**Kick-off: six-axis handling arm**

We are starting a floor-mounted six-axis industrial robot arm. The customer rents machine-tending cells to metalworking shops, usually for a few months at a time. Plan for 1,000 arms a year.

The arm carries 20 kg, gripper included. The load's centre may lie 100 mm beyond the tool flange and 100 mm off its axis. With the flange pointing straight down, it must reach 1,450 mm from the first axis at any height from 300 to 1,000 mm above its feet. It serves machines in front and on both sides, so the base turns at least ±140° and the wrist bends at least ±100°. The three main axes need 95°/s and the three wrist axes 200°/s. It must return to a taught point within ±0.1 mm.

It works in coolant mist: IP54 at the wrist, IP40 elsewhere. If power fails, the loaded arm stays where it is.

Each unit changes site several times a year. It must weigh under 270 kg, pass an 800 mm door and have lifting points. Hirers snag cables and drive axes to the end of their travel. No cable may lie unprotected outside the arm, and limited travel must end on mechanical stops. After changing a motor on site, a fitter must be able to restore that axis's zero without measuring instruments.

Fixed interfaces:
- Pedestal: four M16 anchors on a 350 mm square, four 10 mm dowels on a 290 mm square.
- Tool flange: eight M6 on a 60 mm circle, two 6 mm dowels on a 70 mm circle.
- Cabinet: holds the servo drives; 220 V, 5.87 kVA; one cable to the rear of the base.
- Gripper supply at the elbow: air at 7 bar and six 24 V signals.

## Design

### Reach sets the links, the load sets the torques

The hardest point is the high one. With the flange down at 1,000 mm, the wrist centre is at 1,132 mm. I put the shoulder 170 mm ahead of J1 and 494.6 mm up, with an upper arm of 730 mm. The forearm is 825.5 mm long and 100 mm above the elbow axis, so it spans 831.5 mm. The reach is then 170 + √(1,561.5² − 637²) = 1,596 mm. Links a tenth shorter would give 1,423 mm and fail.

The flange face is 132 mm from J5, so the load's centre is √(232² + 100²) = 253 mm from J5. With the arm stretched level:

- J2 holds 196 N × 1.81 m = 355 N m of load, and about 640 N m of the arm itself (estimate).
- J3 holds 196 × 1.08 = 212 N m, and about 150 N m of its own.
- J4 and J5 hold 196 × 0.253 = 50 N m, and about 3 N m of their own.

### Where the motors sit

| Choice | Taken | Alternative | Why it loses |
|---|---|---|---|
| Elbow drive | on the elbow | at the shoulder, with a push rod | It saves J2 16.3 kg × 9.81 × 0.73 = 117 N m, which J2 can carry only if the estimate above holds, and adds a rod and pivots for hirers to knock |
| Arm's weight | carried by J2's drive | spring balancer | It adds mass and wear, and the reducer is rated 1,078 N m against 995. That is 8% on an estimate: the arm's moment must be worked out from its pieces' masses, and if the sum passes the rating, J2 needs a balancer or a larger reducer |
| Wrist drives | motors in the wrist | nested shafts through the forearm | Two 1.6 kg motors cost J3 about 24 N m; shafts need bevel gears, whose backlash reaches the flange |
| J1 drive | hollow reducer, motor 108 mm off axis | motor on the axis | The harness would have to wrap round the outside through 310° |

The upper arm hangs on one side of the turret. The elbow brings the forearm back into J1's plane, so the load passes close to the J2 reducer and its bearings see little tilt.

### Six drives

J1 to J4 have cycloidal reducers, which stand short peaks of 2.5 times their rating. J5 and J6 have size 25 strain-wave units, which fit the wrist.

| Axis | Must hold, N m | Rated, N m | Motor torque × ratio, N m | Motor at full speed |
|---|---|---|---|---|
| J1 | 0 on a level floor | 980 | 10 × 128.6 = 1,286 | 2,360 rpm |
| J2 | 995 | 1,078 | 10 × 161 = 1,610 | 3,920 rpm |
| J3 | 362 | 410 | 4 × 121 = 484 | 2,700 rpm |
| J4 | 53 | 82 | 1.27 × 81 = 103 | 3,690 rpm |
| J5 | 53 | 76 | 1.27 × 80 = 102 | 3,200 rpm |
| J6 | 20 | 60 | 1.27 × 80 = 102 | 5,000 rpm |

The motors are rated at 3,000 rpm and allow 5,000, so J2, J4, J5 and J6 run at full speed only for moments. All six have brakes. J2's gives 16 × 161 = 2,576 N m before losses.

J5's motor lies across the fork's root and drives by belt over 152.5 mm. At J5's peak of 178 N m, the pulley sees 178 / 80 / 0.75 = 3.0 N m, a pull of 155 N on its 19.1 mm radius. I choose a 15 mm belt of 5MGT profile; its supplier must confirm the rating.

### Iron to the elbow, aluminium beyond it

The turret and upper arm are ductile iron. At J2's stop, peak torque and gravity, about 950 N m there, press with (2,695 + 950) / 0.144 = 25 kN on a lug of the arm. I estimate 220 MPa at its root, which must be tested; cast aluminium would yield there.

Beyond J3 every kilogram loads two axes, so those castings are A356. Near its tip the forearm is about 78 mm outside and 63 inside. About 140 N m stresses it there with 140,000 / 26,800 = 5 MPa.

J5's output screws are tightened to 15 N m. Their heads would sink into the aluminium, so a 2 mm spring-steel ring lies under them. Four coiled pins key the joint as well.

| Pieces | Material | Process |
|---|---|---|
| Base | cast iron | sand cast, milled |
| Turret, upper arm | ductile iron | sand cast, milled |
| Elbow housing, forearm, fork, swing body, cable hood | A356 | sand cast, machined |
| Elbow and wrist covers | ABS | injection moulded |
| Pinions, centre gears | 16MnCr5 | hobbed, case-hardened, bores ground |
| Cable tubes, J4 output ring, stub shaft, tool flange | C45 | turned |
| J6 mount plate | C45 | milled |
| Stop pin | 42CrMo4 | turned, tempered |
| Stop blocks | C45 | sawn, drilled |
| Stop sleeve, buffers | nitrile | moulded |
| Cable spool | acetal | turned |
| Bottom cover, tray, tie brackets, valve plate | DC01 | laser cut, some bent |
| J5 motor plate; J5 pressure ring | S235; spring steel | laser cut |
| Connector, rating and zero plates | 5052 | laser cut |
| Hood lid, air plate | 6061 | laser cut |
| Wrist gaskets | foam | die cut |
| Encoder board | FR4 | etched, populated |

At 1,000 a year, sand casting suits these large cored shapes. It asks for 1.2° of draft and 2.5 mm of stock on machined faces. The motor seats of J2 and J3 go right through, so each is bored in line with its reducer's seat.

### Getting wires past five moving joints

The harness rises through J1's 60 mm tube as five loose strands, so that each twists over its whole length. One conduit then loops over J2, runs up the arm's back and loops over J3. A separate wrist harness twists along J4's axis. J6's leads wind 1⅓ turns round a 68 mm spool on J5.

Motors, reducers, bearings, belt, pulleys, conduits, glands and connectors are bought.

### Building it, and setting zero on site

The J1 reducer goes into the turret, and the turret onto the base. The J2 drive, the upper arm and the pre-built elbow follow. The connector panel and the arm's harness come next, then the J1 motor and the wired wrist. Grease and covers are last.

For zeroing, a 5 mm key drops into paired slots at J1, J2, J3, J4 and J6, and a 5 mm pin locks J5. Any axis that bears weight must be propped before its motor, and so its brake, comes off.

### Check against the brief

| Target | Verdict |
|---|---|
| 20 kg at the stated offset | To be tested on J2: 995 of 1,078 N m, of which 640 is an estimate. Met on the other axes |
| Reach 1,450 mm, flange down | Met: 1,596 mm at the worst height |
| Base ±140°, wrist ±100° | Met: ±155° and ±115°, if the longer buffers take no more than 15° at either end |
| 95 and 200°/s | Met: slowest are J1 at 110 and J5 at 240°/s |
| ±0.1 mm | To be tested |
| IP54 and IP40 | To be tested; of the covers, only those of the wrist have gaskets |
| Holds without power | Met by the brakes: the closest, J5's, gives 1.5 × 80 = 120 N m against 53 |
| Under 270 kg | Met: 230 kg, which leaves 40 kg for the missing stops and brackets |
| 800 mm door | Met: about 620 mm over J2's motor and the conduit loops |
| Lifting points | Missed: the turret has four M10 threads, but the transport brackets for them are still to be designed. The folded arm's centre of mass and the pull on each thread must be worked out, and the brackets load tested |
| No unprotected cable | Met: outside the castings and covers, all cables lie in conduit. The encoder cables of J1 and J2, whose jackets alone wouldn't stand a snag, each have one of 6 mm bore, from an M12 gland in the hood's lid to the plug. M16 glands there would touch a rib of the turret |
| Mechanical stops | Missed: those on J1, J2, J3 and J5 are too weak for full speed, and J4 and J6 have none, so only the controller limits them. These two each need a fixed stop and a lug, which leave them less than a full turn |
| Zero without instruments | Met: the 5 mm key or pin sets each axis |
| Pedestal and flange patterns | Met: four M16 at 350 mm and four 10 mm dowels at 290; eight M6 on 60 mm and two 6 mm dowels on 70 |
| 220 V, 5.87 kVA | To be tested: the motors' ratings add up to 8.6 kW, so the controller must hold them back until the cabinet's whole draw, with the drives' losses and the 24 V supplies, stays within 5.87 kVA, and the moves must be timed under that limit. The single cable is met: one socket of 79 contacts at the base's rear takes it |
| Air and signals at the elbow | Met for the signals; the air hose's supplier must confirm 7 bar at the arm's working temperature. Air comes by a 6 × 4 mm hose, signals by an 8-pin socket for six lines, their common return and the screen. Seven pins would cost one line. The return carries 6 × 0.5 = 3 A, of the 5 A that a pin allows. That is too much for the signal cable's thin cores, so it has its own 0.5 mm² wire, which bends in J1 as J4's motor wires do |

Weak spots, all still open:
- The stops are meant to hold the drives' torque and a slow overrun, but only J2's lug has a sum for it; J1's pin, J3's lugs and J5's buffers need theirs. None of the stops absorbs a crash at full speed and load, and their parts are replaced after one. An arm that breaks through can hit someone, so all stops and buffers must be sized for that energy, still to be worked out, and crash-tested; longer buffers cost some travel. The model below has neither these stops nor the transport brackets yet, and can't be released until it has both.
- Some strands in J1 flex on about 18 mm where 21 is advised, so they need wider bends or thinner cable. They and the J5 loop are of robot cable, which still needs a life test.
- The forearm's screws press hard on untreated aluminium, so their torque is checked after run-in. The pressure under their washers must be worked out before release; if it passes the alloy's limit, the forearm needs heat treatment.

design.py (build123d, millimetres) builds the pieces and their assembly, and ends with product, the parts list, where each made piece names the folder of its shop programs. Its other words: bodies: what moves as one, the first standing still; joins: how the copies of a body hold; joints: a tree, each at 0 in the pose drawn; couples: gears, screws, belts and cables; order: each copy with the way it comes from, and how far; show: about six seconds of the product at work; stands: false if it is held, hung or bolted down; mounted: what a wall, door or bench holds; yearly: how many are made in a year; spec: the ratings, loads, sizes and flows of such a product; drives: what moves each axis; tools: tool points with their payload; unit: two parts of one bought reducer or screw; harnesses: wires and cables with their ends, holds and runs, cut to length; tolerances: datums, sizes and fits that matter, by piece. Part 1 of 5:

FILE: design.py
"""Six-axis industrial robot arm for 20 kg. It points along +x; the motors lie at -y and the upper arm at +y."""

import math
from bisect import bisect
from functools import cache
from itertools import accumulate
from typing import NamedTuple

from build123d import *


ADD, CUT, KEEP = Mode.ADD, Mode.SUBTRACT, Mode.INTERSECT
X, Y, Z = Vector(1, 0, 0), Vector(0, 1, 0), Vector(0, 0, 1)
DRAFT = 1.2
STOCK = 2.5  # on cast faces that are machined
LEAD = 0.5  # lead-in of seats and spigots
PLAY = 0.04  # of a spigot in its seat
EASY = 0.1  # of the forearm's spigots and the stop pin
TIGHT = 0.01  # of a bearing's inner ring on its k6 journal; the outer rings slide in H7 seats
BACKLASH = 0.06  # of each gear

# ---- Axes
SHOULDER_AHEAD, SHOULDER_HEIGHT, UPPER_ARM, ELBOW_RISE, FOREARM = 170, 494.6, 730, 100, 825.5
WRIST = 132
J2 = Vector(SHOULDER_AHEAD, 0, SHOULDER_HEIGHT)
J3 = J2 + Z * UPPER_ARM
J4 = J3 + Z * ELBOW_RISE
J5 = J4 + X * FOREARM
RANGE = {1: [-155, 155], 2: [-140, 65], 3: [-75, 110], 4: [-180, 180], 5: [-115, 115], 6: [-360, 360]}
OVERRUN = 1.5  # degrees from the end of a range to its buffer
KEY, KEY_DEEP = 5, 4  # at an axis's zero the mastering key drops into a slot in each of its two links

# ---- Base, about J1 on the floor
FOOT_HALF, FOOT_CORNER, FOOT_WAIST, PAD_FROM = 210, 55, 191, 130
SOLE, PLATE_TOP, PAD_TOP = 8, 24, 29
ANCHOR_SQUARE, ANCHOR_D, DOWEL_SQUARE, DOWEL_D = 350, 20, 290, 10  # for M16 anchors and 10 m6 dowels
BELL = [(180, PLATE_TOP), (144, 88), (133, 164)]  # radius, height
BELL_TOP, BELL_WALL, BELL_CEILING = 170, 11, 162
NECK_D, NECK_TOP = 212, 192
J1_DRAIN, GREASE_WAY = Vector(0, 104, 178.5), 6  # under the reducer, so that new grease drives the old through it
BASE_MOUTH, BASE_BORE = 2 * (BELL[0][0] - BELL_WALL), 62
BOX_REAR, BOX_HALF, BOX_TOP, BOX_WALL = -240, 110, 156, 13
BOX_MID = (SOLE + BOX_TOP) / 2
TOWER = [(-220, -62), (-143, -40), (-143, 40), (-220, 62)]  # the J1 stop
TOWER_TOP, TOWER_CAP, TOWER_STEP = 233, 248, 9
LID_D, LID_T, LID_PCD = 366, 2, 354
PANEL_T = 8
RATING_SIZE, RATING_AT = (76, 58, 1), (-186, 90)
SOCKET_Z, SOCKET_SIZE, SOCKET_OUT, SOCKET_CUT, SOCKET_SCREWS = 88, (148, 80), 22, (132, 66), (124, 94)
TRAY_TOP, TRAY_T, TRAY_WIDE, TRAY_DECK, TRAY_LONG, TRAY_TONGUE, TRAY_LIP = 30, 3, 140, 78, 184, 60, 21
BOARD_SIZE, BOARD_T, BOARD_X, BOARD_HOLES, STANDOFF = (62, 136), 1.6, -197, (54, 128), 8
BOARD_PLUGS, BOARD_CELLS = [(22, 27), (22, -13)], [(-13, -4), (-13, 4)]  # pin 1 of each
PLUG_COLUMNS = (11, 12)  # the two encoder plugs differ, so that they can't be swapped
TRAY_CLAMP_X, BASE_EARTH = -74, Vector(-60, -35, BELL_CEILING)

# ---- Turret, about J1 on the floor
TURRET_FACE, BRIM_R, BRIM_TOP, DRUM_R, DRUM_TOP = 256, 146, 268, 125, 336
J1_OFFSET, J1_BOSS_D, J1_PAD, J1_PAD_UNDER, J1_PAD_TOP = 108, 88, 134, 360, 378
LUG_X, LUG_Y, LUG_Z, LUG = 71, 161, 279, 20
CHEEK_R, CHEEK_RIM, CHEEK_BACK, CHEEK_RING, CHEEK_LIP, TOE_X, HEEL_X = 133, -12, 50, 60, 9, 192, 72
WEB = [(-112, 330), (-112, 347), (46, 586), (110, 586), (110, 330)]  # the rear wall: x, z
WEB_Y, WINDOW_HALF, WINDOW_TOP = (25, 43), 34, 414
STOP_PIN_AT, PIN_D, PIN_LONG, SLEEVE_D, SLEEVE_BORE, SLEEVE_LONG = (170, 0), 24, 54, 44, 23.3, 40
PIN_SUNK, PIN_BOSS_R = 24, 21  # the pin's socket in the turret
LEDGE_Y, LEDGE_TOP = -26, 274
J2_STOP_R, J2_STOP_Y, ARM_LUG, ARM_LUG_Y = 144, 78, (46, 30), 80
HOOD_HALF, HOOD_TOP, HOOD_ROOF, HOOD_NOSE, HOOD_BACK = 32, 62, 8, -39, 72
HOOD_WALL, HOOD_BORE, HOOD_FOOT, HOOD_SCREWS, HOOD_GLAND_Z = 5, 54, (96, 64, 8), (76, 12), 36
HOOD_HATCH, HOOD_HATCH_Y, HOOD_LID = (50, 44, 18), -11, (62, 54, 6)  # the harness is fed down J1 by hand through the hatch
HOOD_LID_SCREWS = [(side * 26, y) for y in (16, -22) for side in (1, -1)]
LID_GLANDS = {"Feed gland": (20, [(-14.5, -8), (14.5, -8)]), "Signal gland": (12, [(-10, 16), (10, 16)])}  # thread and places
TRUNK_D, WRIST_BUNDLE_D, SIGNAL_D = 23, 10.5, 4.4  # the harness in the base and in the forearm, and one signal cable
CONDUIT_BORE, CONDUIT_D, FEED_BORE, FEED_D = 26, 34.5, 12, 17  # the conduits from the turret to the elbow, and to the two large motors
SENSE_BORE, SENSE_D = 6, 9.5  # the conduits to those motors' encoders
GLAND_RISE, GLAND_BEND, GLAND_ANGLE, GLAND_LONG = 12, 30, 45, 26  # the large conduit's angled swivel glands
J1_GREASE_Z, J2_GREASE_R, J2_PAD_R = 321, 87, 107

# ---- Upper arm, about J2. Rows: height, rear x, front x, inner y, outer y
ARM_ROWS = [(16, -98, 100, 116, 186), (118, -91, 85, 120, 216), (216, -88, 71, 127, 232), (314, -85, 62, 132, 238),
            (412, -82, 58, 133, 236), (510, -79, 60, 129, 227), (608, -77, 66, 123, 211), (710, -78, 77, 119, 186)]
ARM_PARTING, ARM_WALL, HUB_END, HUB_FLOOR, HUB_WALL = 162, 8, 190, 134, 9
LOWER_HUB_R, UPPER_HUB_R, HUB_PILOT = 105, 83, 4
HUB_RECESS = (20, 7)  # round the screw of the reducer's input gear
RIB_ANGLES, RIB_WIDE, RIB_TOP = (30, 150, 270), 18, 146  # in both hubs, between the groups of screws
ARM_CLAMP_Z, ARM_CLAMP_Y, ARM_PAD_X, ARM_PAD, ARM_PAD_T = (240, 510), (242, 236), -10, (78, 38), 10  # the pads of the conduit's clamps, on the arm's back
ARM_BOSS_Z, ARM_BOSS_Y, ARM_BOSS, ARM_BOSS_HOLES = (135, 600), (226, 220), (64, 30), 36  # the accessory pads beside the hubs
ARM_BEAD, ARM_BEAD_T = (160, 580, 50), 2.5  # the pointed bead between them: from, to, width
ARM_LUG_PAD, ARM_LUG_PAD_T = (104, 120, 30), 20  # inside the wall, it ties the lug of J2's stop to the hub
J3_STOP_AT, J3_STOP_Y = (-10, -131), 116

# ---- Elbow, about J3. Rows: x, half width, bottom, top, fullness
BARREL_R, TIP, TIP_R, BARREL_NEAR, BARREL_FAR = 110, (66, 118), 46, -105, 102
ELBOW_ROWS = [(-100, 72, 52, 228, 3.4), (-59, 81, -20, 234, 3.4), (-18, 87, -55, 238, 3.4), (23, 90, -70, 240, 3.5), (64, 90, -66, 238, 3.5),
              (105, 88, -46, 230, 3.3), (146, 85, -10, 218, 2.9), (187, 81, 13, 198, 2.4), (228, 78, 22, 178, 2.0)]
NOSE_X, ELBOW_WALL, J4_OFFSET, J4_MOTOR_X = 225, 8, 55, 170
SLOPE, SLOPE_OUT = 52, 113  # the rear cover's seat: its angle and its distance from J3
HATCH = [(-24, 66), (90, 74), (212, 56)]  # along the slope, half width
TOP_PADS = [(75, 243, 100), (145, 224, 50)]  # x, height, hole spacing
SHIELD, SHIELD_T = [(-70, 70), (36, 206), (118, 194), (200, 132), (199, 54), (108, -38), (0, -20)], 2.5  # the raised field on each flank
FRONT_LUG, REAR_LUG = (80, 36), [(0, 40), (0, -8), (16, -8), (70, 66)]  # the rear one from the face that meets the buffer; a gusset backs it
GLAND_AT, AIR_AT, USER_AT, J4_GREASE = Vector(58, 94, 148), Vector(35, -92, 179), Vector(139, -96, 102), Vector(206, 0, 197)
J3_DRAIN = (-32, -56)
VALVE_AT, VALVE_SIZE, VALVE_SCREWS = Vector(-113, 23, 0), (84, 68), (66, 52)
VALVE_T, AIR_T, ZERO_SIZE, ZERO_CORNER, ZERO_SUNK = 2, 4, (17, 24, 3), 2.5, 1
SIDE_COVER_ROWS = [(0, (0, 0), BARREL_R, TIP, TIP_R), (80, (6, 2), 84, (60, 106), 30), (105, (8, 4), 53, (54, 88), 11)]  # height, two circles
SIDE_COVER_SCREWS = [(0, -99), (90, -41), (101, 62), (-99, 0), (-4, 114)]
REAR_COVER_SCREWS = [(u, side * v) for u, v in ((8, 59), (176, 52)) for side in (1, -1)]
COVER_WALL, COVER_SEAT = 3, 4

# ---- Forearm, along J4 from above J3. Profiles: x, radius
RING_D, RING_END, RING_BORE, RING_PILOT, ZERO_FLAT = 156, 282, 148, 96, 76
J4_DRAIN_X, J4_DRAIN_Y = 273.5, 74  # on the reducer's output side
TUBE_END, TUBE_ROOT_PCD, TUBE_TIP_D, TUBE_TIP_PCD, TUBE_TIP_PILOT = 580, 128, 104, 90, 54
TUBE_FLARE = [(305, 78), (326, 61), (352, 51)]
TUBE_TAIL = [(544, 38.5), (557, 41.5), (568, TUBE_TIP_D / 2)]
TUBE_WALL, TUBE_GRIP, TUBE_WELL = 7, 12, 16.5
TUBE_HOLE = 10  # ISO 273 coarse, which passes the cutter of the washers' seats
TIP_GRIP, SCALLOP_SIZE, SCALLOP_FLOOR = 10, (28, 19, 3.5), 38.7

# ---- Wrist, about J5
FORK_R, FORK_TAIL, FORK_TAIL_R, FORK_NEAR, FORK_FAR = 74, -158, 68, -101, 87
GAP_HALF, GAP_REAR, FORK_WALL, NECK_RIB_D = 47, -113, 6, 20
J5_BUFFER, J5_BUFFER_Z, J5_PIN_AT = (25, 25, 10), 36, (50, 37)  # diameter, height, stud; the hole of the mastering pin
BELT_TEETH, BELT_PITCH, BELT_WIDE, PULLEY_TEETH = 85, 5, 15, 24
BELT_SPAN = (BELT_TEETH - PULLEY_TEETH) * BELT_PITCH / 2
J5_SEAT_Y, J5_MOTOR_Y, J5_BEARING_Y = -58, -72, 50
J5_PLATE, J5_PLATE_SCREWS = (64, 102, 5), (36, 82)
GASKET_T, GASKET_GAP, COVER_FOOT = 3, 2, 8  # the cover's feet stop the foam's squeeze at a third
WRIST_COVER_ROWS = [(0, 0), (6, 0.3), (9, 3), (9.5, 11.5), (14, 13.5)]  # height, inset
SWING_HALF, SWING_R, SWING_FACE, SWING_HEAD = 44, 66, 83, 55
SWING_NEAR, SWING_FAR, SWING_MOUTH, RAIL_WAY = -33, 36, 66, (28, 38)  # the cored room, 3 clear of the J6 motor; the way for its sockets: wide, floor
SWING_FLOOR, PRESSURE_RING = 4.5, (30, 54, 2)  # under the heads of J5's output screws: the casting, and a steel ring on it
DRIVE_PIN, DRIVE_PIN_OUT, DRIVE_PIN_PCD = (6, 12), 4, 51  # four coiled pins key the swing body to J5's output
MOUNT_T, MOUNT_BOSS, MOUNT_BOSS_D, MOUNT_SINK = 12, 10, 80, 4
STUB_PILOT, STUB_BORE, STUB_PCD, STUB_COLLAR, STUB_END, STUB_SUNK = 56, 42, 68, 85, 63, 5
SPOOL_D, SPOOL_WALL, SPOOL_HIGH, SPOOL_SUNK, SPOOL_PRESS = 68, 2.5, 34, 10, 0.2  # the drum's radius is over 7.5 diameters of the signal cable
SPOOL_RIM, SPOOL_FLARE, SPOOL_BORE, SPOOL_GAP, SPOOL_SILL = 80, (15, 25), 37, 50, 15  # the flared rim gives the leads a wide turn into the bore
FLANGE_D, FLANGE_T, TOOL_PCD, TOOL_DOWEL_PCD = 86, 15, 60, 70
TIE_T, TIE_DROP, TIE_SCREWS, TIE_LONG, TIE_NECK, TIE_TOP, TIE_FOOT, TIE_WIDE = 2, 25, 16, 30, 9, 6, 24, 26


class Clamp(NamedTuple):
    """A clamp DIN 3015-1 of two like halves. sunk: the depth of their counterbores."""
    bore: int
    long: int
    high: int
    screws: int
    sunk: int
    wide: int = 30


TRUNK_CLAMP, CONDUIT_CLAMP = Clamp(TRUNK_D, 50, 36, 33, 8), Clamp(CONDUIT_D, 71, 58, 52, 12)  # groups 3 and 5
CLAMP_PLATE_T, CLAMP_NUT = 3, 3.5


class Stop(NamedTuple):
    """An end stop: a steel block, sunk against a shoulder, in a rubber ring. pad: the rubber at each end."""
    long: int
    wide: int
    high: int
    sunk: int
    pad: int

    @property
    def reach(self):
        return self.long / 2 + self.pad


STOP = {2: Stop(44, 25, 28, 8, 12), 3: Stop(40, 20, 25, 5, 8)}
STOP_SCREWS, STOP_PLAY, STOP_SHOULDER, BUFFER_WALL = 22, 0.5, 15, 3


class Frame(NamedTuple):
    """A servo motor's frame size. Lengths run back from the flange face, those of the pilot and the shaft forward."""
    side: int
    pcd: int
    screw: int
    pilot: int
    pilot_long: int
    flange: int
    stator_end: int
    brake_end: int
    cap: int
    cap_end: int
    shaft: int
    shaft_long: int
    key: int
    rotor: int


LARGE = Frame(130, 145, 8, 110, 5, 12, 158, 194, 88, 234, 22, 57, 6, 72)
MEDIUM = Frame(110, 130, 8, 95, 5, 12, 135, 176, 76, 212, 19, 55, 6, 58)
SMALL = Frame(60, 70, 5, 50, 3, 7, 74, 98, 54, 120, 14, 30, 5, 32)
PLUGS, PLUG_THREAD, PLUG_LONG, PLUG_OUTLET = {"Power plug": (23, 28, 20), "Encoder plug": (17, 25, 12)}, 5, 24, Vector(20, 0, 12.5)  # thread, body, outlet


class Cycloid(NamedTuple):
    """A two-stage cycloidal reducer. Lengths run from the case's mounting face toward the output."""
    outside: int
    flange: int
    pcd: int
    spigot: int
    spigot_long: int
    nose: int
    nose_end: int
    output: int
    output_end: int
    bore: int
    crank_r: float


class Sun(NamedTuple):
    """The first stage of a solid reducer. It lies at the output end, ahead of the motor's shaft; the long input gear reaches it through the centre."""
    module: float
    teeth: int
    planet: int
    pins: int = 40

    @property
    def centres(self):
        return self.module * (self.teeth + self.planet) / 2

    @property
    def ratio(self):
        return 1 + self.pins * self.planet // self.teeth


SUNS, PLANETS_AT, PLANET_ROOM = {2: Sun(1.25, 15, 60), 3: Sun(1.5, 12, 36)}, 40, 0.6
RV100C = Cycloid(250, 55, 233, 199, 10, 250, 55, 199, 70, 70, 64)
RV110E = Cycloid(244, 22, 226, 182, 14, 204, 48, 190, 54, 40, SUNS[2].centres)
RV40E = Cycloid(190, 22, 175, 160, 12, 158, 46, 145, 54, 36, SUNS[3].centres)
RV10C = Cycloid(146, 20, 135, 110, 8, 120, 36, 86, 42, 31, 33)
NOSE_SEAL_WIDE, NOSE_SEAL_PRESS, NOSE_SEAL_STEP = 8, 0.6, 4  # each unit's own lip seal, its lip's preload, and the step down to its track on a solid unit's carrier


class Stage(NamedTuple):
    """The spur gears ahead of a hollow reducer. Depths run back from the reducer's mounting face."""
    module: float
    pinion: int
    wheel: int
    wide: int
    seat: int
    hub: int
    pcd: int
    bearing: tuple
    bearing_at: int
    tube: int
    tube_bore: int
    tube_end: int
    seal: tuple


J1_STAGE = Stage(2, 24, 84, 14, 32, 86, 104, (80, 100, 10), 50, 68, 60, 71, (68, 85, 8))
J4_STAGE = Stage(1.25, 22, 66, 10, 23, 38, 52, (35, 47, 7), 35, 30, 25, 53, (30, 40, 7))
TUBE_PRESS = {1: 0.08, 4: 0.05}  # of the cable tubes in the carriers


class Wave(NamedTuple):
    """A size 25 strain-wave unit. Lengths run from the case's mounting face toward the output."""
    case: list
    rear: int
    output_end: int


J5_WAVE = Wave([(74, -17, -10), (107, -10, 0), (86, 0, 11)], -17, 14)
J6_WAVE = Wave([(60, -8, 0), (85, 0, 20)], -8, 26)
WAVE_OUTPUT, WAVE_PILOT, WAVE_PCD = 68, 20, 42
CLOCK_D, CLOCK_LONG, CLOCK_HOLE = 6, 16, 6.3  # the links' dowels ISO 2338; the wider hole leaves the centring to the pilot
CORD, CORD_WIDE, CORD_DEEP = 2, 2.7, 1.55  # an O-ring and its groove
WASHER_T = 1.6  # ISO 7089, M6 and M8

# size: pitch, clearance hole, head diameter, key
METRIC = {3: (0.5, 3.4, 5.5, 2.5), 4: (0.7, 4.5, 7, 3), 5: (0.8, 5.5, 8.5, 4), 6: (1, 6.6, 10, 5),
          8: (1.25, 9, 13, 6), 10: (1.5, 11, 16, 8), 12: (1.75, 13.5, 18, 10)}


# ======== Features. Each works on the part that is being built.

def facing(at, normal):
    """The plane through a point; its x is the piece's x, or y where it faces along x."""
    return Plane(origin=at, x_dir=Y if abs(Vector(normal).X) > 0.99 else X, z_dir=normal)


def side_view(y):
    """The plane at y whose sketches are drawn in x and z. It faces -y."""
    return Plane.XZ.offset(-y)


def polar(r, angle):
    return r * math.cos(math.radians(angle)), r * math.sin(math.radians(angle))


def circle_of(pcd, count, first=0):
    return [polar(pcd / 2, first + 360 * k / count) for k in range(count)]


def corners(wide, high):
    return [(u * wide / 2, v * high / 2) for u, v in ((1, 1), (-1, 1), (-1, -1), (1, -1))]


def disc(d, *spots):
    return Sketch([Face(Wire.make_circle(d / 2, facing(spot, Z))) for spot in spots or [(0, 0)]])


def oblong(wide, high, r=0, at=(0, 0), turn=0):
    with BuildSketch() as sketch:
        with Locations(at):
            if r * 2 == high == wide:
                Circle(r)
            elif r * 2 == high:
                SlotOverall(wide, high, rotation=turn)
            elif r:
                RectangleRounded(wide, high, r, rotation=turn)
            else:
                Rectangle(wide, high, rotation=turn)
    return sketch.sketch


def outline(points, r=0):
    clockwise = sum(a[0] * b[1] - a[1] * b[0] for a, b in zip(points, [*points[1:], points[0]])) < 0
    with BuildSketch() as sketch:
        Polygon(*(points[::-1] if clockwise else points), align=None)
        if r:
            fillet(sketch.vertices(), r)
    return sketch.sketch


def teardrop(a, ra, b, rb):
    """Two circles and their common tangents."""
    a, b = Vector(a), Vector(b)
    way = math.degrees(math.atan2((b - a).Y, (b - a).X))
    spread = math.degrees(math.acos((ra - rb) / (b - a).length))
    first = [a + polar(ra, way + turn) for turn in (spread, 180, -spread)]
    second = [b + polar(rb, way + turn) for turn in (-spread, 0, spread)]
    with BuildSketch() as sketch:
        with BuildLine():
            ThreePointArc(*first)
            Line(first[2], second[0])
            ThreePointArc(*second)
            Line(second[2], first[0])
        make_face()
    return sketch.sketch


def slab(plane, sketch, amount, taper=0, mode=ADD):
    """Extrudes a sketch from a plane; a taper makes it smaller on its way."""
    way = plane.z_dir * math.copysign(1, amount)
    faces = [face if face.normal_at().dot(way) > 0 else -face for face in (plane * sketch).faces()]
    return extrude(faces, amount=abs(amount), taper=taper, mode=mode, clean=False)


def turned(profile, plane=Plane.XY, mode=ADD):
    """Revolves a closed profile of (radius, height) about a plane's normal."""
    section = Face(Wire.make_polygon([plane.from_local_coords((r, 0, z)) for r, z in profile]))
    return revolve(section, Axis(plane.origin, plane.z_dir), mode=mode, clean=False)


def sleeve(bore, outside, start, end, plane=Plane.XY, mode=ADD, lead=0):
    """A ring or, with no bore, a round; lead chamfers its outer edges."""
    r, lead_z = outside / 2, math.copysign(lead, end - start)
    rim = [(r - lead, start), (r, start + lead_z), (r, end - lead_z), (r - lead, end)] if lead else [(r, start), (r, end)]
    turned([(bore / 2, start), *rim, (bore / 2, end)], plane, mode)


def blend(part, r):
    """Rounds the seam that the last feature made."""
    fillet(part.edges(Select.NEW), r)


def oval(x, half, bottom, top, full):
    """A superelliptic section across x. Its two halves lean in from y = 0 by the draft."""
    mid, high, halves = (bottom + top) / 2, (top - bottom) / 2, []
    lean = half * math.tan(math.radians(2 * DRAFT))
    for side in (1, -1):
        turns = [k * math.pi / 400 for k in range(401)]
        outs = [math.sin(t) ** (2 / full) if 0 < k < 400 else 0 for k, t in enumerate(turns)]
        fine = [Vector(x, side * half * out, mid + (high - lean * out) * math.copysign(abs(math.cos(t)) ** (2 / full), math.cos(t))) for t, out in zip(turns, outs)]
        run = [0, *accumulate((b - a).length for a, b in zip(fine, fine[1:]))]
        spots = [(bisect(run, run[-1] * k / 12) - 1, run[-1] * k / 12) for k in range(1, 12)]
        points = [fine[0], *(fine[i] + (fine[i + 1] - fine[i]) * ((s - run[i]) / (run[i + 1] - run[i])) for i, s in spots), fine[-1]]
        ways = [Vector(0, way * side * half, -lean).normalized() * (run[-1] / 12) for way in (1, -1)]
        halves.append(Edge.make_spline(points, ways, parameters=list(range(13)), scale=False))
    return Face(Wire(halves))


class Hole(NamedTuple):
    """kind: drill, flat (a counterbore), ream or tap. Reamed and tapped holes are drilled on to pilot. tip: the angle of the drill's point."""
    at: Vector
    way: Vector
    d: float
    depth: float
    kind: str = "drill"
    pitch: float = 0
    pilot: float = 0
    tip: int = 140

    @property
    def drill_d(self):
        return round(self.d - {"tap": self.pitch, "ream": 0.2 if self.d <= 13 else 0.25}.get(self.kind, 0), 2)

    @property
    def drill_depth(self):
        return self.pilot or self.depth + {"tap": 2 * self.pitch, "ream": 1}.get(self.kind, 0)

    @property
    def point(self):
        return 0 if self.kind == "flat" or self.d > 25 else self.drill_d / 2 / math.tan(math.radians(self.tip / 2))


class Seat(NamedTuple):
    """A stepped bore under a plane. Steps: diameter, depth, lead-in."""
    plane: Plane
    steps: list


class Flat(NamedTuple):
    """A milled face; the stock over it is taken off."""
    plane: Plane
    wide: float
    high: float
    r: float = 0
    over: float = STOCK + 1


def drill(holes):
    tools = []
    for hole in holes:
        r, core = hole.d / 2, hole.drill_d / 2
        step = [(core, hole.depth), (core, hole.drill_depth)] if core < r else []
        tools.append(turned([(0, 0), (r, 0), (r, hole.depth), *step, (0, hole.drill_depth + hole.point)], Plane(hole.at, z_dir=hole.way), Mode.PRIVATE))
    if tools:
        add(tools, mode=CUT)


def bore(*seats):
    for seat in seats:
        profile, top = [(0, 0)], 0
        for d, depth, lead in seat.steps:
            profile += [(d / 2 + lead, -top)] * bool(lead) + [(d / 2, -top - lead), (d / 2, -depth)]
            top = depth
        turned([*profile, (0, -top)], seat.plane, CUT)


def face_off(*flats):
    add([slab(flat.plane, oblong(flat.wide, flat.high, flat.r), flat.over, mode=Mode.PRIVATE) for flat in flats], mode=CUT, clean=False)


def sealed(d, depth, lead=LEAD):
    """The steps of a spigot's seat with an O-ring in its mouth."""
    return [(d + 2 * CORD_WIDE, CORD_DEEP, 0), (d, depth, lead)]


def key_slot(mouth, normal, along, long):
    return Flat(Plane(Vector(mouth) - normal * KEY_DEEP, along, normal), long, KEY, KEY / 2, KEY_DEEP + 1)


def stop_slot(j, place):
    """The seat of a stop block; its walls take the blow."""
    return Flat(Plane(place), STOP[j].long + STOP_PLAY, STOP[j].wide + 18, over=STOP[j].sunk + 1)


def gear_outline(module, teeth):
    """Involute teeth of 20 degrees, the first one on +x."""
    pitch = module * teeth / 2
    base, root, tip = pitch * math.cos(math.radians(20)), pitch - 1.25 * module, pitch + module

    def involute(r):
        angle = math.acos(min(base / r, 1))
        return math.tan(angle) - angle

    start = max(base, root)
    flank = [(r, math.degrees((math.pi * module / 2 - BACKLASH) / (2 * pitch) + involute(pitch) - involute(r))) for r in (start, (start + tip) / 2, tip)]
    foot, edges = flank[0][1], []
    for middle in (360 * k / teeth for k in range(teeth)):
        rising, falling = ([polar(r, middle + side * half) for r, half in flank] for side in (-1, 1))
        tooth = [Edge.make_three_point_arc(*arc) for arc in (rising, (rising[2], polar(tip, middle), falling[2]), falling[::-1])]
        if root < base:
            tooth = [Edge.make_line(polar(root, middle - foot), rising[0]), *tooth, Edge.make_line(falling[0], polar(root, middle + foot))]
        edges += [*tooth, Edge.make_three_point_arc(*(polar(root, middle + turn) for turn in (foot, 180 / teeth, 360 / teeth - foot)))]
    return Face(Wire.combine(edges)[0])


def keyway_depth(frame):
    """From the axis to the floor of a hub's keyway, DIN 6885."""
    return frame.shaft / 2 + frame.key / 2 - 0.2


def keyed_bore(frame, start, end):
    sleeve(0, frame.shaft, start, end, mode=CUT)
    slab(Plane.XY.offset(start), oblong(keyway_depth(frame), frame.key, at=(keyway_depth(frame) / 2, 0)), end - start, mode=CUT)


def hexagon(across):
    return outline(circle_of(across / math.cos(math.radians(30)), 6))


# ======== Places that follow from the sizes

J2_MOTOR_Y, J2_CASE_Y, J3_MOTOR_Y, J3_CASE_Y = -6, 38, 11, 58
ROOM_DEEP = {RV110E: 28, RV40E: 25}  # the grease room behind a reducer's mounting face
J3_WALL = J3_CASE_Y - ROOM_DEEP[RV40E] - J3_MOTOR_Y
HUBS = [(0, LOWER_HUB_R, J2_CASE_Y + RV110E.output_end - HUB_PILOT), (UPPER_ARM, UPPER_HUB_R, J3_CASE_Y + RV40E.output_end - HUB_PILOT)]
ARM_PADS = [facing((ARM_PAD_X, y, z), Y) for y, z in zip(ARM_CLAMP_Y, ARM_CLAMP_Z)]
ARM_BOSSES = [facing((ARM_PAD_X, y, z), Y) for y, z in zip(ARM_BOSS_Y, ARM_BOSS_Z)]
GLAND_OUTLET = Plane(Pos(GLAND_BEND, 0, GLAND_RISE) * Rot(0, GLAND_ANGLE, 0) * Pos(-GLAND_BEND, 0, 0))
UPHILL = Vector(math.cos(math.radians(SLOPE)), 0, math.sin(math.radians(SLOPE)))
HATCH_SEAT = Plane(origin=UPHILL.cross(Y) * SLOPE_OUT, x_dir=UPHILL, z_dir=UPHILL.cross(Y))
WRIST_COVER_SCREWS = [(FORK_R - 6, 0), (0, FORK_R - 6), (FORK_TAIL, FORK_TAIL_R - 6), (FORK_TAIL - FORK_TAIL_R + 6, 0), (FORK_TAIL, 6 - FORK_TAIL_R), (0, 6 - FORK_R)]
FORK_NECK, NECK_PILOT = TUBE_END - FOREARM, 4
J1_PINION_LONG = J1_PAD_TOP - LARGE.pilot_long - TURRET_FACE - J1_STAGE.seat
J4_PINION_LONG = NOSE_X - J4_STAGE.seat - J4_MOTOR_X - SMALL.pilot_long
HUB_LONG = SMALL.shaft_long - SMALL.pilot_long  # of the pulleys and the wave generator


def at(point, normal=Z, x=None):
    return (Plane(point, x, normal) if x else facing(point, normal)).location


def lifted(place, z, turn=0):
    return place * Location((0, 0, z), (0, 0, turn))


def behind(place, z):
    """A place z behind another, facing the other way."""
    return place * Location((0, 0, -z), (180, 0, 0))


MOTORS = {1: (LARGE, at((0, -J1_OFFSET, J1_PAD_TOP), -Z, -X)), 2: (LARGE, at(J2 + Y * J2_MOTOR_Y, Y, -Z)),
          3: (MEDIUM, at(J3 + Y * J3_MOTOR_Y, Y, X.rotate(Axis.Y, -60))), 4: (SMALL, at(J4 + (J4_MOTOR_X, 0, J4_OFFSET), X, -Y)),
          5: (SMALL, at(J5 + (-BELT_SPAN, J5_MOTOR_Y, 0), -Y, -X)), 6: (SMALL, at(J5 + X * (SWING_FACE - MOUNT_BOSS), X, Y))}
CYCLOIDS = {1: (RV100C, at(Z * TURRET_FACE, -Z)), 2: (RV110E, at(J2 + Y * J2_CASE_Y, Y, -X)), 3: (RV40E, at(J3 + Y * J3_CASE_Y, Y, -X)), 4: (RV10C, at(J4 + X * NOSE_X, X))}
WAVES = {5: (J5_WAVE, at(J5 + Y * J5_SEAT_Y, Y)), 6: (J6_WAVE, at(J5 + X * (SWING_FACE + MOUNT_T - MOUNT_SINK), X))}
STAGES = {1: J1_STAGE, 4: J4_STAGE}
OUTLETS = {1: polar(RV100C.crank_r, 270), 4: polar(RV10C.crank_r, 30)}  # of the grease, in the output faces
MOTOR = {j: place for j, (_, place) in MOTORS.items()}
COLLAR = {j: lifted(place, frame.pilot_long + 1) for j, (frame, place) in MOTORS.items()}  # the shoulder on each motor's shaft
CASE = {j: place for j, (_, place) in {**CYCLOIDS, **WAVES}.items()}
OUTPUT = {j: lifted(place, unit.output_end) for j, (unit, place) in {**CYCLOIDS, **WAVES}.items()}
J5_INPUT = at(J5 + Y * (J5_MOTOR_Y - SMALL.pilot_long - 1), -Y)
PANEL = at((BOX_REAR, 0, BOX_MID), -X, -Y)
PANEL_FACE = BOX_REAR - PANEL_T
AIR_IN, EARTH, SCREEN_EARTH = Vector(PANEL_FACE, 86, 100), Vector(BOX_REAR, 86, 62), Vector(BOX_REAR, -86, 100)
BUFFERED = {j: [(1, RANGE[j][0] - OVERRUN), (-1, RANGE[j][1] + OVERRUN)] for j in STOP}  # the side that meets the buffer, and the axis's angle then
STOPS = {2: [at(J2 + Vector(side * (ARM_LUG[0] / 2 + STOP[2].reach), J2_STOP_Y - STOP[2].sunk, J2_STOP_R).rotate(Axis.Y, -angle), Y, (X * side).rotate(Axis.Y, -angle))
             for side, angle in BUFFERED[2]],
         3: [at(J3 + (J3_STOP_AT[0], J3_STOP_Y + STOP[3].sunk, J3_STOP_AT[1]), -Y)]}
HOOD = at(Z * DRUM_TOP)
LID = HOOD * at((0, HOOD_HATCH_Y, HOOD_TOP))
CLAMPS = {"Trunk clamp": (TRUNK_CLAMP, [at((TRAY_CLAMP_X, 0, TRAY_TOP), Z, Y)]), "Harness clamp": (CONDUIT_CLAMP, [at(J2) * pad.location for pad in ARM_PADS])}
PLANET_WIDE = {j: round(rv.spigot / 20) for j, (rv, _) in CYCLOIDS.items()}
SUN_END = {j: round((CASE[j].position - MOTOR[j].position).length) + PLANETS_AT + PLANET_WIDE[j] + 1 for j in SUNS}  # from the motor's face
SHAFT_ENDS = [lifted(COLLAR[1], J1_PINION_LONG), *(lifted(MOTOR[j], end) for j, end in SUN_END.items()),
              lifted(COLLAR[4], J4_PINION_LONG), lifted(COLLAR[5], HUB_LONG), lifted(COLLAR[6], HUB_LONG), lifted(J5_INPUT, HUB_LONG)]


def motor_sockets(frame):
    """The faces of the power socket and the encoder socket; both look along the motor's +x."""
    return {LARGE: (Vector(91, 0, -138), Vector(64, 0, -216)), MEDIUM: (Vector(64, 0, -70), Vector(64, 0, -100)), SMALL: (Vector(35, 0, -62), Vector(35, 0, -84))}[frame]


def cycloid_sizes(rv):
    """Outside, bore and width of the main bearings, and where the discs end."""
    wide = round(0.065 * rv.spigot)
    return rv.spigot - 12, rv.spigot - 12 - 2 * wide, wide, rv.output_end - int((0.72 if rv in ROOM_DEEP else 0.55) * rv.output_end)


def nose_seal(rv):
    """Bore, outside and width of the lip seal between a reducer's case and its carrier."""
    race, journal, *_ = cycloid_sizes(rv)
    return (rv.output - 2 * NOSE_SEAL_STEP, rv.output + 1, NOSE_SEAL_WIDE) if rv in ROOM_DEEP else (journal, race, NOSE_SEAL_WIDE)


PLACES = {
    "Base": [Location()],
    "Bottom cover": [at(Z * (SOLE - LID_T))],
    "Connector plate": [PANEL],
    "Rating plate": [at(Vector(RATING_AT[0], BOX_HALF + 2, SOLE) + (Z * (RATING_AT[1] - SOLE)).rotate(Axis.X, DRAFT), Y.rotate(Axis.X, DRAFT))],
    "Heavy-duty socket": [at((PANEL_FACE, 0, SOCKET_Z), -X, -Y)],
    "Earth stud": [at(EARTH, X), at(BASE_EARTH, -Z), at(SCREEN_EARTH, X)],
    "Board tray": [at((BOX_REAR, 0, TRAY_TOP - TRAY_T))],
    "Standoff": [at((BOARD_X + u, v, TRAY_TOP)) for u, v in corners(*BOARD_HOLES)],
    "Encoder board": [at((BOARD_X, 0, TRAY_TOP + STANDOFF))],
    **{name: [half for seat in seats for half in (lifted(seat, size.high / 2), behind(seat, -size.high / 2))] for name, (size, seats) in CLAMPS.items()},
    "Clamp plate": [at((TRAY_CLAMP_X, 0, TRAY_TOP + TRUNK_CLAMP.high), Z, Y)],
    "Turret": [Location()],
    "Cable hood": [HOOD],
    "Hood lid": [LID],
    **{name: [LID * at((*spot, HOOD_LID[2])) for spot in spots] for name, (_, spots) in LID_GLANDS.items()},
    "Stop pin": [at((*STOP_PIN_AT, TURRET_FACE), -Z)],
    "Stop sleeve": [at((*STOP_PIN_AT, TURRET_FACE - PIN_LONG + 5))],
    **{f"J{j} stop block": places for j, places in STOPS.items()},
    **{f"J{j} buffer": [lifted(place, STOP[j].sunk) for place in places] for j, places in STOPS.items()},
    "Upper arm": [at(J2)],
    "Elbow housing": [at(J3)],
    "Elbow side cover": [at(J3 + Y * BARREL_NEAR, -Y)],
    "Elbow rear cover": [at(J3) * HATCH_SEAT.location],
    "Valve plate": [at(J3 + VALVE_AT, -X)],
    "Air plate": [at(J3 + AIR_AT, -Y)],
    "Air fitting": [at(AIR_IN, -X), at(J3 + AIR_AT - Y * AIR_T, -Y)],
    "User socket": [at(J3 + USER_AT, -Y)],
    "Cable gland": [at(J3 + GLAND_AT, Y, X.rotate(Axis.Y, -60)), HOOD * at((0, HOOD_BACK, HOOD_GLAND_Z), Y, X.rotate(Axis.Y, 160))],
    "Wrist gland": [at(J5 + X * (FORK_NECK - NECK_PILOT), -X)],
    "J5 buffer": [at(J5 + (GAP_REAR, 0, side * J5_BUFFER_Z), X) for side in (1, -1)],
    "Blanking screw": [at(J5 + (J5_PIN_AT[0], J5_SEAT_Y, J5_PIN_AT[1]), -Y)],
    "Zero plate": [at(J4 + (NOSE_X - 9, ZERO_SUNK - ZERO_FLAT, 0), -Y)],
    "Zero pointer": [at(J4 + (NOSE_X + 10, -ZERO_FLAT, 0), -Y, -X)],
    "Grease plug": [at((0, 1 - J1_OFFSET - J1_BOSS_D / 2, J1_GREASE_Z), -Y), at((0, DRUM_R - 1, TURRET_FACE + 40), Y), at(J2 + (J2_GREASE_R, J2_MOTOR_Y, 0), -Y),
                    at(J2 + Y * HUB_FLOOR, Y), at(J3 + Y * HUB_FLOOR, Y), at(J3 + J4_GREASE),
                    at(J3 + (J3_DRAIN[0], J3_MOTOR_Y, J3_DRAIN[1]), -Y), at(J4 + (J4_DRAIN_X, J4_DRAIN_Y, OUTLETS[4][1]), Y), at(J1_DRAIN, Y)],
    "J4 output ring": [CASE[4]],
    "Forearm tube": [at(J4, X)],
    "Wrist fork": [at(J5)],
    "Wrist gasket": [at(J5 + Y * FORK_NEAR, -Y), at(J5 + Y * FORK_FAR, Y)],
    "Wrist cover": [at(J5 + Y * (FORK_NEAR - GASKET_GAP), -Y), at(J5 + Y * (FORK_FAR + GASKET_GAP), Y)],
    "Tie bracket": [at(J4 + X * (J4_MOTOR_X - 2), -X, Z), at(J5 + (-104, J5_BEARING_Y + 10, 46), Y, -X)],
    "J5 motor plate": [MOTOR[5]],
    "Pulley": [COLLAR[5], J5_INPUT],
    "Timing belt": [lifted(J5_INPUT, HUB_LONG - BELT_WIDE - 2.5)],
    "Swing body": [at(J5)],
    "J5 pressure ring": [lifted(OUTPUT[5], SWING_FLOOR)],
    "Stub shaft": [at(J5, Y)],
    "Cable spool": [at(J5 + Y * STUB_END, Y, -Z)],
    "J6 mount plate": [at(J5 + X * SWING_FACE, X)],
    "Tool flange": [OUTPUT[6]],
    "Washer M8": SHAFT_ENDS[:1],
    "Washer M5": SHAFT_ENDS[3:],
}
for ring in ("inner", "outer"):
    PLACES[f"Bearing 6816 {ring} ring"] = [behind(CASE[1], J1_STAGE.bearing_at), at(J5 + Y * J5_BEARING_Y, Y)]
    PLACES[f"Bearing 6807 {ring} ring"] = [behind(CASE[4], J4_STAGE.bearing_at)]
MOTOR_PARTS = ("stator", "rotor", "brake", "encoder")
for frame, place in MOTORS.values():
    for member in MOTOR_PARTS:
        PLACES.setdefault(f"Motor {frame.side} {member}", []).append(place)
for plug, socket in zip(PLUGS, motor_sockets(LARGE)):
    PLACES[plug] = [at(Plane(MOTOR[j]).from_local_coords(socket), Plane(MOTOR[j]).x_dir, outlet) for j, outlet in ((1, Y), (2, -X))]
for j, (rv, place) in CYCLOIDS.items():
    discs_end = cycloid_sizes(rv)[3]
    PLACES[f"J{j} reducer case"] = PLACES[f"J{j} reducer carrier"] = [place]
    PLACES[f"J{j} reducer input"] = [place if j in STAGES else MOTOR[j]]
    PLACES[f"J{j} reducer seal"] = [lifted(place, rv.nose_end - NOSE_SEAL_WIDE)]
    PLACES[f"J{j} main bearing"] = [behind(place, 0), lifted(place, discs_end)]
    PLACES[f"J{j} crankshaft"] = [place * at(spot) for spot in circle_of(2 * rv.crank_r, 3, 30)]
    PLACES[f"J{j} cycloid disc"] = [lifted(place, 0), lifted(place, discs_end / 2)]
for j, stage in STAGES.items():
    PLACES[f"J{j} pinion"] = [COLLAR[j]]
    PLACES[f"J{j} centre gear"] = [lifted(behind(CASE[j], stage.seat), 0, 180 / stage.wheel)]
    PLACES[f"J{j} cable tube"] = [CASE[j]]
    PLACES[f"J{j} lip seal"] = [behind(CASE[j], stage.bearing_at + stage.bearing[2] + 1)]
for j in WAVES:
    for member in ("reducer case", "reducer output", "wave generator", "crossed roller bearing"):
        PLACES[f"J{j} {member}"] = [CASE[j]]

# O-rings: where each seals, its bore and its place. Inside the ring of a reducer's output, liquid gasket seals the face round the screws.
OUTPUT_SEAL = {j: rv.output - (10 if j in SUNS else 9) for j, (rv, _) in CYCLOIDS.items()}
O_RINGS = {**{f"J{j} motor": (MOTORS[j][0].pilot, lifted(MOTOR[j], CORD_DEEP / 2)) for j in CYCLOIDS},
           **{f"J{j} case": (rv.spigot, lifted(place, -CORD_DEEP / 2)) for j, (rv, place) in CYCLOIDS.items()},
           **{f"J{j} output": (d, lifted(OUTPUT[j], -CORD_DEEP / 2)) for j, d in OUTPUT_SEAL.items()},
           "J6 motor": (SMALL.pilot, lifted(MOTOR[6], CORD_DEEP / 2)), "J6 case": (J6_WAVE.case[0][0], lifted(CASE[6], -CORD_DEEP / 2))}
O_RING = {}
for seal, (d, place) in O_RINGS.items():
    PLACES.setdefault(f"O ring {d}", []).append(place)
    O_RING[seal] = f"O ring {d}-{len(PLACES[f'O ring {d}'])}"


def motor(j, member):
    frame = MOTORS[j][0]
    return f"Motor {frame.side} {member}-{sum(MOTORS[k][0] == frame for k in range(1, j + 1))}"


# ======== Screwed joints. The holes of both pieces come from this list.

class Screws(NamedTuple):
    """place: the joint's face, z toward the heads. sunk: the counterbore's depth. through: the wall, where it is tapped through."""
    size: int
    length: int
    grip: float
    place: Location
    spots: list
    clamps: str
    into: str
    sunk: float = 0
    through: float = 0
    button: bool = False
    in_abs: bool = False
    washer: float = 0

    @property
    def name(self):
        return f"{'Button screw' if self.button else 'Screw'} M{self.size}x{self.length}, {'nylon patch' if self.in_abs else 'thread lock'}"  # liquid lock cracks ABS


def bolt_groups(*stations):
    """Three like groups of screws, each station a radius and an angle."""
    return [polar(r, middle + angle) for middle in (90, 210, 330) for r, angle in stations]


CENTRE = [(0, 0)]
SCREWS = {
    "bottom cover": Screws(4, 8, LID_T, at(Z * SOLE, -Z), circle_of(LID_PCD, 6), "Bottom cover-1", "Base-1", button=True),
    "connector plate": Screws(5, 16, PANEL_T, PANEL, corners(200, 128), "Connector plate-1", "Base-1"),
    "socket": Screws(5, 10, 4, PLACES["Heavy-duty socket"][0], corners(*SOCKET_SCREWS), "Heavy-duty socket-1", "Connector plate-1", through=PANEL_T),
    "tray": Screws(5, 10, TRAY_T, at((BOX_REAR, 0, TRAY_TOP + 12), X), circle_of(70, 2), "Board tray-1", "Connector plate-1", through=PANEL_T),
    "board": Screws(3, 6, BOARD_T, PLACES["Encoder board"][0], corners(*BOARD_HOLES), "Encoder board-1", ""),
    "trunk clamp": Screws(6, 45, TRAY_T, at((TRAY_CLAMP_X, 0, TRAY_TOP), -Z, Y), circle_of(TRUNK_CLAMP.screws, 2), "Board tray-1", ""),
    "hood": Screws(5, 16, HOOD_FOOT[2], HOOD * at(Y * (HOOD_BACK + 19)), corners(*HOOD_SCREWS), "Cable hood-1", "Turret-1"),
    "hood lid": Screws(4, 12, HOOD_LID[2], LID, HOOD_LID_SCREWS, "Hood lid-1", "Cable hood-1"),
    "J1 output": Screws(12, 45, TURRET_FACE - RV100C.output_end - BELL_CEILING, OUTPUT[1], bolt_groups((70, -24), (70, 0), (70, 24)), "Base-1", "J1 reducer carrier-1"),
    "J1 case": Screws(10, 70, RV100C.flange, CASE[1], [p for p in circle_of(RV100C.pcd, 16) if abs(p[0]) > 1], "J1 reducer case-1", "Turret-1"),
    "J1 gear": Screws(6, 16, 7.5, PLACES["J1 centre gear"][0], circle_of(J1_STAGE.pcd, 6), "J1 centre gear-1", "J1 reducer input-1", 6.5, 10),
    "stop pin": Screws(12, 90, PIN_LONG + PIN_SUNK, lifted(PLACES["Stop pin"][0], -PIN_SUNK), CENTRE, "", "Turret-1"),
    "J2 case": Screws(10, 40, RV110E.flange, CASE[2], circle_of(RV110E.pcd, 12, 15), "J2 reducer case-1", "Turret-1"),
    "J2 output": Screws(12, 45, 30, OUTPUT[2], bolt_groups((75, -18), (75, 0), (75, 18), (52, 0)), "Upper arm-1", "J2 reducer carrier-1", 12),
    "J3 case": Screws(8, 35, RV40E.flange, CASE[3], circle_of(RV40E.pcd, 16, 11.25), "J3 reducer case-1", "Elbow housing-1"),
    "J3 output": Screws(10, 35, 19, OUTPUT[3], bolt_groups((56, -20), (56, 0), (56, 20)), "Upper arm-1", "J3 reducer carrier-1", 3),
    "J4 case": Screws(6, 30, RV10C.flange, CASE[4], circle_of(RV10C.pcd, 8, 22.5), "J4 reducer case-1", "Elbow housing-1"),
    "J4 gear": Screws(4, 12, 5.5, PLACES["J4 centre gear"][0], circle_of(J4_STAGE.pcd, 6), "J4 centre gear-1", "J4 reducer input-1", 4.5, 7),
    "J4 output": Screws(8, 35, RING_END + 4 - NOSE_X - RV10C.output_end, OUTPUT[4], circle_of(62, 6), "J4 output ring-1", "J4 reducer carrier-1"),
    "tube root": Screws(8, 25, TUBE_GRIP, at(J4 + X * RING_END, X), circle_of(TUBE_ROOT_PCD, 6, 30), "Forearm tube-1", "J4 output ring-1", through=18, washer=WASHER_T),

    "tube tip": Screws(6, 25, TIP_GRIP, at(J4 + X * TUBE_END, -X), circle_of(TUBE_TIP_PCD, 6, 30), "Forearm tube-1", "Wrist fork-1", washer=WASHER_T),
    "side cover": Screws(5, 12, COVER_SEAT, PLACES["Elbow side cover"][0], SIDE_COVER_SCREWS, "Elbow side cover-1", "Elbow housing-1", in_abs=True),
    "rear cover": Screws(5, 12, COVER_SEAT, PLACES["Elbow rear cover"][0], REAR_COVER_SCREWS, "Elbow rear cover-1", "Elbow housing-1", in_abs=True),
    "valve plate": Screws(4, 8, VALVE_T, PLACES["Valve plate"][0], corners(*VALVE_SCREWS), "Valve plate-1", "Elbow housing-1", button=True),
    "air plate": Screws(3, 10, AIR_T, PLACES["Air plate"][0], circle_of(26, 3, 30), "Air plate-1", "Elbow housing-1"),
    "user socket": Screws(3, 10, 3, PLACES["User socket"][0], corners(20, 20), "User socket-1", "Elbow housing-1"),
    "J5 case": Screws(5, 20, 10, behind(CASE[5], 0), circle_of(97, 10), "J5 reducer case-1", "Wrist fork-1", through=-GAP_HALF - J5_SEAT_Y),
    "J5 output": Screws(6, 16, SWING_FLOOR + PRESSURE_RING[2], OUTPUT[5], circle_of(WAVE_PCD, 8), "J5 pressure ring-1", "J5 reducer output-1", through=12),  # class 12.9, 15 N m
    "J5 plate": Screws(5, 16, J5_PLATE[2], MOTOR[5], corners(*J5_PLATE_SCREWS), "", "Wrist fork-1", through=12),
    "stub": Screws(4, 20, STUB_END - SWING_HALF - STUB_SUNK, at(J5 + Y * SWING_HALF, Y), circle_of(STUB_PCD, 4, 45), "Stub shaft-1", "Swing body-1", STUB_SUNK, 8),
    "J6 mount": Screws(5, 20, MOUNT_T, PLACES["J6 mount plate"][0], [*corners(72, 78), *corners(30, 98)], "J6 mount plate-1", "Swing body-1"),
    "J6 case": Screws(3, 25, 20, CASE[6], circle_of(77, 12), "J6 reducer case-1", "J6 mount plate-1"),
    "J6 output": Screws(8, 16, 6, OUTPUT[6], circle_of(WAVE_PCD, 8), "Tool flange-1", "J6 reducer output-1", FLANGE_T - 6, 12),
}
for j, (into, length, through) in enumerate([("Turret", 25, 0), ("Turret", 20, 0), ("Elbow housing", 25, 0), ("Elbow housing", 16, 0), ("J5 motor plate", 12, 5), ("J6 mount plate", 16, 0)], 1):
    frame = MOTORS[j][0]
    through = {1: J1_PAD_TOP - J1_PAD_UNDER, 3: J3_WALL}.get(j, through)  # J3's holes take the machining fixture; the thread lock seals them
    SCREWS[f"J{j} motor"] = Screws(frame.screw, length, frame.flange, behind(MOTOR[j], 0), circle_of(frame.pcd, 4, 45), motor(j, "stator"), f"{into}-1", through=through)
# size, length, and how far the head lies beyond the shaft's end
for k, (size, length, grip) in enumerate([(8, 55, 37), (8, 55, SUN_END[2] - LARGE.shaft_long), (6, 55, SUN_END[3] - MEDIUM.shaft_long), (5, 16, 5), *[(5, 16, 3)] * 3], 1):
    washer = 0 if k in SUNS else 3 if size == 8 else 2
    SCREWS[f"shaft end {k}"] = Screws(size, length, grip, lifted(SHAFT_ENDS[k - 1], washer - grip), CENTRE, "", motor(k, "rotor") if k in MOTORS else "J5 wave generator-1")
for j, size, length, into in ((2, 10, 35, "Turret-1"), (3, 8, 30, "Upper arm-1")):
    for k, place in enumerate(STOPS[j], 1):
        SCREWS[f"J{j} stop {k}"] = Screws(size, length, STOP[j].high - size - 0.5, place, circle_of(STOP_SCREWS, 2), f"J{j} stop block-{k}", into, size + 0.5)
for k, seat in enumerate(CLAMPS["Harness clamp"][1], 1):
    SCREWS[f"clamp {k}"] = Screws(6, 55, CONDUIT_CLAMP.high - CONDUIT_CLAMP.sunk, seat, circle_of(CONDUIT_CLAMP.screws, 2), "", "Upper arm-1", through=ARM_PAD_T)
for k, into in enumerate(("Elbow housing-1", "Wrist fork-1"), 1):
    SCREWS[f"tie {k}"] = Screws(4, 8, TIE_T, PLACES["Tie bracket"][k - 1], [(side * TIE_SCREWS / 2, -TIE_DROP) for side in (1, -1)], f"Tie bracket-{k}", into)
for k in (1, 2):
    SCREWS[f"wrist cover {k}"] = Screws(4, 12, COVER_SEAT + GASKET_GAP, PLACES["Wrist gasket"][k - 1], WRIST_COVER_SCREWS, f"Wrist cover-{k}", "Wrist fork-1", in_abs=True)
SCREW_COPIES, WASHER_COPIES = {}, {}
for joint, s in SCREWS.items():
    for copies, name, z in [(SCREW_COPIES, s.name, s.grip + s.washer), *[(WASHER_COPIES, f"Plain washer M{s.size}", s.grip)] * bool(s.washer)]:
        row = PLACES.setdefault(name, [])
        copies[joint] = [f"{name}-{len(row) + k + 1}" for k in range(len(s.spots))]
        row += [s.place * Location((*spot, z)) for spot in s.spots]

# A dowel clocks each link on its pilot; it is pressed into the piece that has the threads.
DOWELS = {"J1 output": polar(70, 30), "J2 output": polar(83, 99), "J3 output": polar(40, 90), "J4 output": polar(31, 90),
          "tube root": (TUBE_ROOT_PCD / 2, 0), "tube tip": (38, 0)}
PLACES["Dowel"] = [SCREWS[joint].place * Location((*spot, -CLOCK_LONG / 2)) for joint, spot in DOWELS.items()]
DOWEL = {joint: f"Dowel-{k}" for k, joint in enumerate(DOWELS, 1)}
DRIVE_PINS = circle_of(DRIVE_PIN_PCD, 4, 22.5)
PLACES["Drive pin"] = [OUTPUT[5] * Location((*spot, DRIVE_PIN_OUT - DRIVE_PIN[1])) for spot in DRIVE_PINS]


def encoder_pins(j):
    """The pins of an encoder's three pairs and of its screen, on the board's plug that three encoders share."""
    k, row = (j - 1) % 3, PLUG_COLUMNS[(j - 1) // 3]
    pairs = [("+5V_ENC", "GND"), ("VBAT", "GND"), (f"SD{j}_A", f"SD{j}_B")]
    return [*(pin for column, (a, b) in enumerate(pairs, 3 * k + 1) for pin in ((a, column), (b, column + row))), ("FG", (10, 11, 10 + row)[k])]


# from the board to the socket; FG, the screens' net, also goes to a stud on the connector plate
LINK_PINS = [("+24V", 1), ("GND", 9), *((f"SD{j}_{line}", j + first) for j in MOTORS for line, first in (("A", 1), ("B", 9))), ("FG", 8), ("FG", 16)]


def screw_holes(piece):
    """The holes that the screwed joints ask of a piece, in its own coordinates."""
    holes = []
    for joint, s in SCREWS.items():
        face = Plane(PLACES[piece][0].inverse() * s.place)
        pitch, clear, head, _ = METRIC[s.size]
        if joint in DOWELS:
            mouth, deep = face.from_local_coords((*DOWELS[joint], 0)), CLOCK_LONG / 2 + 1
            holes += {s.into: [Hole(mouth, -face.z_dir, CLOCK_D, deep, "ream")], s.clamps: [Hole(mouth, face.z_dir, CLOCK_HOLE, deep)]}.get(f"{piece}-1", [])
        for spot in s.spots:
            mouth, way = face.from_local_coords((*spot, 0)), -face.z_dir
            if s.into == f"{piece}-1":
                holes.append(Hole(mouth, way, s.size, s.through + 2 * pitch if s.through else math.ceil(s.length - s.grip + 1.5 * pitch), "tap", pitch))
            if s.clamps == f"{piece}-1":
                top = mouth - way * (s.grip + s.sunk)
                holes.append(Hole(top, way, clear, s.grip + s.sunk + 0.5))
                if s.sunk:
                    holes.append(Hole(top, way, head + (1 if s.size < 10 else 2), s.sunk, "flat"))
    return holes


def port(at, way, d, wall, spot=0, pitch=1):
    """A fine thread for a plug or fitting, drilled through a wall; spot: the diameter of a spot face whose floor is at the point."""
    thread = Hole(Vector(at), way, d, wall + 3 * pitch if wall < 20 else 14, "tap", pitch, wall + 5 * pitch)
    return [Hole(Vector(at) - way * 3, way, spot, 3, "flat"), thread] if spot else [thread]


def drain(mouth, outlet, way, down, **words):
    """A plug's thread, and the two holes that lead to it from the grease outlet in a reducer's output face."""
    return [Hole(mouth, way, 10, 10, "tap", 1), Hole(mouth, way, GREASE_WAY, (outlet - mouth).dot(way)), Hole(outlet, down, GREASE_WAY + 2, (mouth - outlet).dot(down) + GREASE_WAY / 2 + 0.5, **words)]


# ======== The castings as they leave the sand: each one's body, and the room that its core leaves

def foot_outline():
    centre = FOOT_HALF - FOOT_CORNER
    hollow = (centre ** 2 + (FOOT_WAIST - centre) ** 2 - FOOT_CORNER ** 2) / (2 * (FOOT_HALF - FOOT_WAIST))
    corner = Vector(centre, centre)
    touch = corner + (Vector(0, FOOT_WAIST + hollow) - corner).normalized() * FOOT_CORNER
    quarter = [Vector(touch.Y, touch.X), corner + polar(FOOT_CORNER, 45), touch, Vector(0, FOOT_WAIST), Vector(-touch.X, touch.Y)]
    with BuildSketch() as sketch:
        with BuildLine():
            for turn in range(0, 360, 90):
                points = [p.rotate(Axis.Z, turn) for p in quarter]
                ThreePointArc(*points[:3])
                ThreePointArc(*points[2:])
        make_face()
    return sketch.sketch


def between_pads(inner_r):
    with BuildSketch() as sketch:
        Rectangle(2 * FOOT_HALF + 10, 2 * FOOT_HALF + 10)
        with Locations(*corners(2 * PAD_FROM + 200, 2 * PAD_FROM + 200)):
            RectangleRounded(200, 200, inner_r, mode=CUT)
    return sketch.sketch


def bell(inset, bottom, top, edge, skirt=0):
    flare = [(r - inset, min(z, top - edge)) for r, z in BELL]
    with BuildSketch(Plane.XZ) as sketch:
        with BuildLine():
            side = ThreePointArc(*flare)
            TangentArc(flare[2], (flare[2][0] - edge, top), tangent=side % 1)
            hem = [(flare[0][0] + skirt, flare[0][1] - 0.5)] if skirt else []
            Polyline((flare[2][0] - edge, top), (0, top), (0, bottom), (flare[0][0] + skirt + 0.5, bottom), *hem, flare[0])
        make_face()
        if skirt:
            fillet(sketch.vertices().sort_by_distance(flare[0])[0], 2 * skirt)
    revolve(sketch.sketch, Axis.Z)
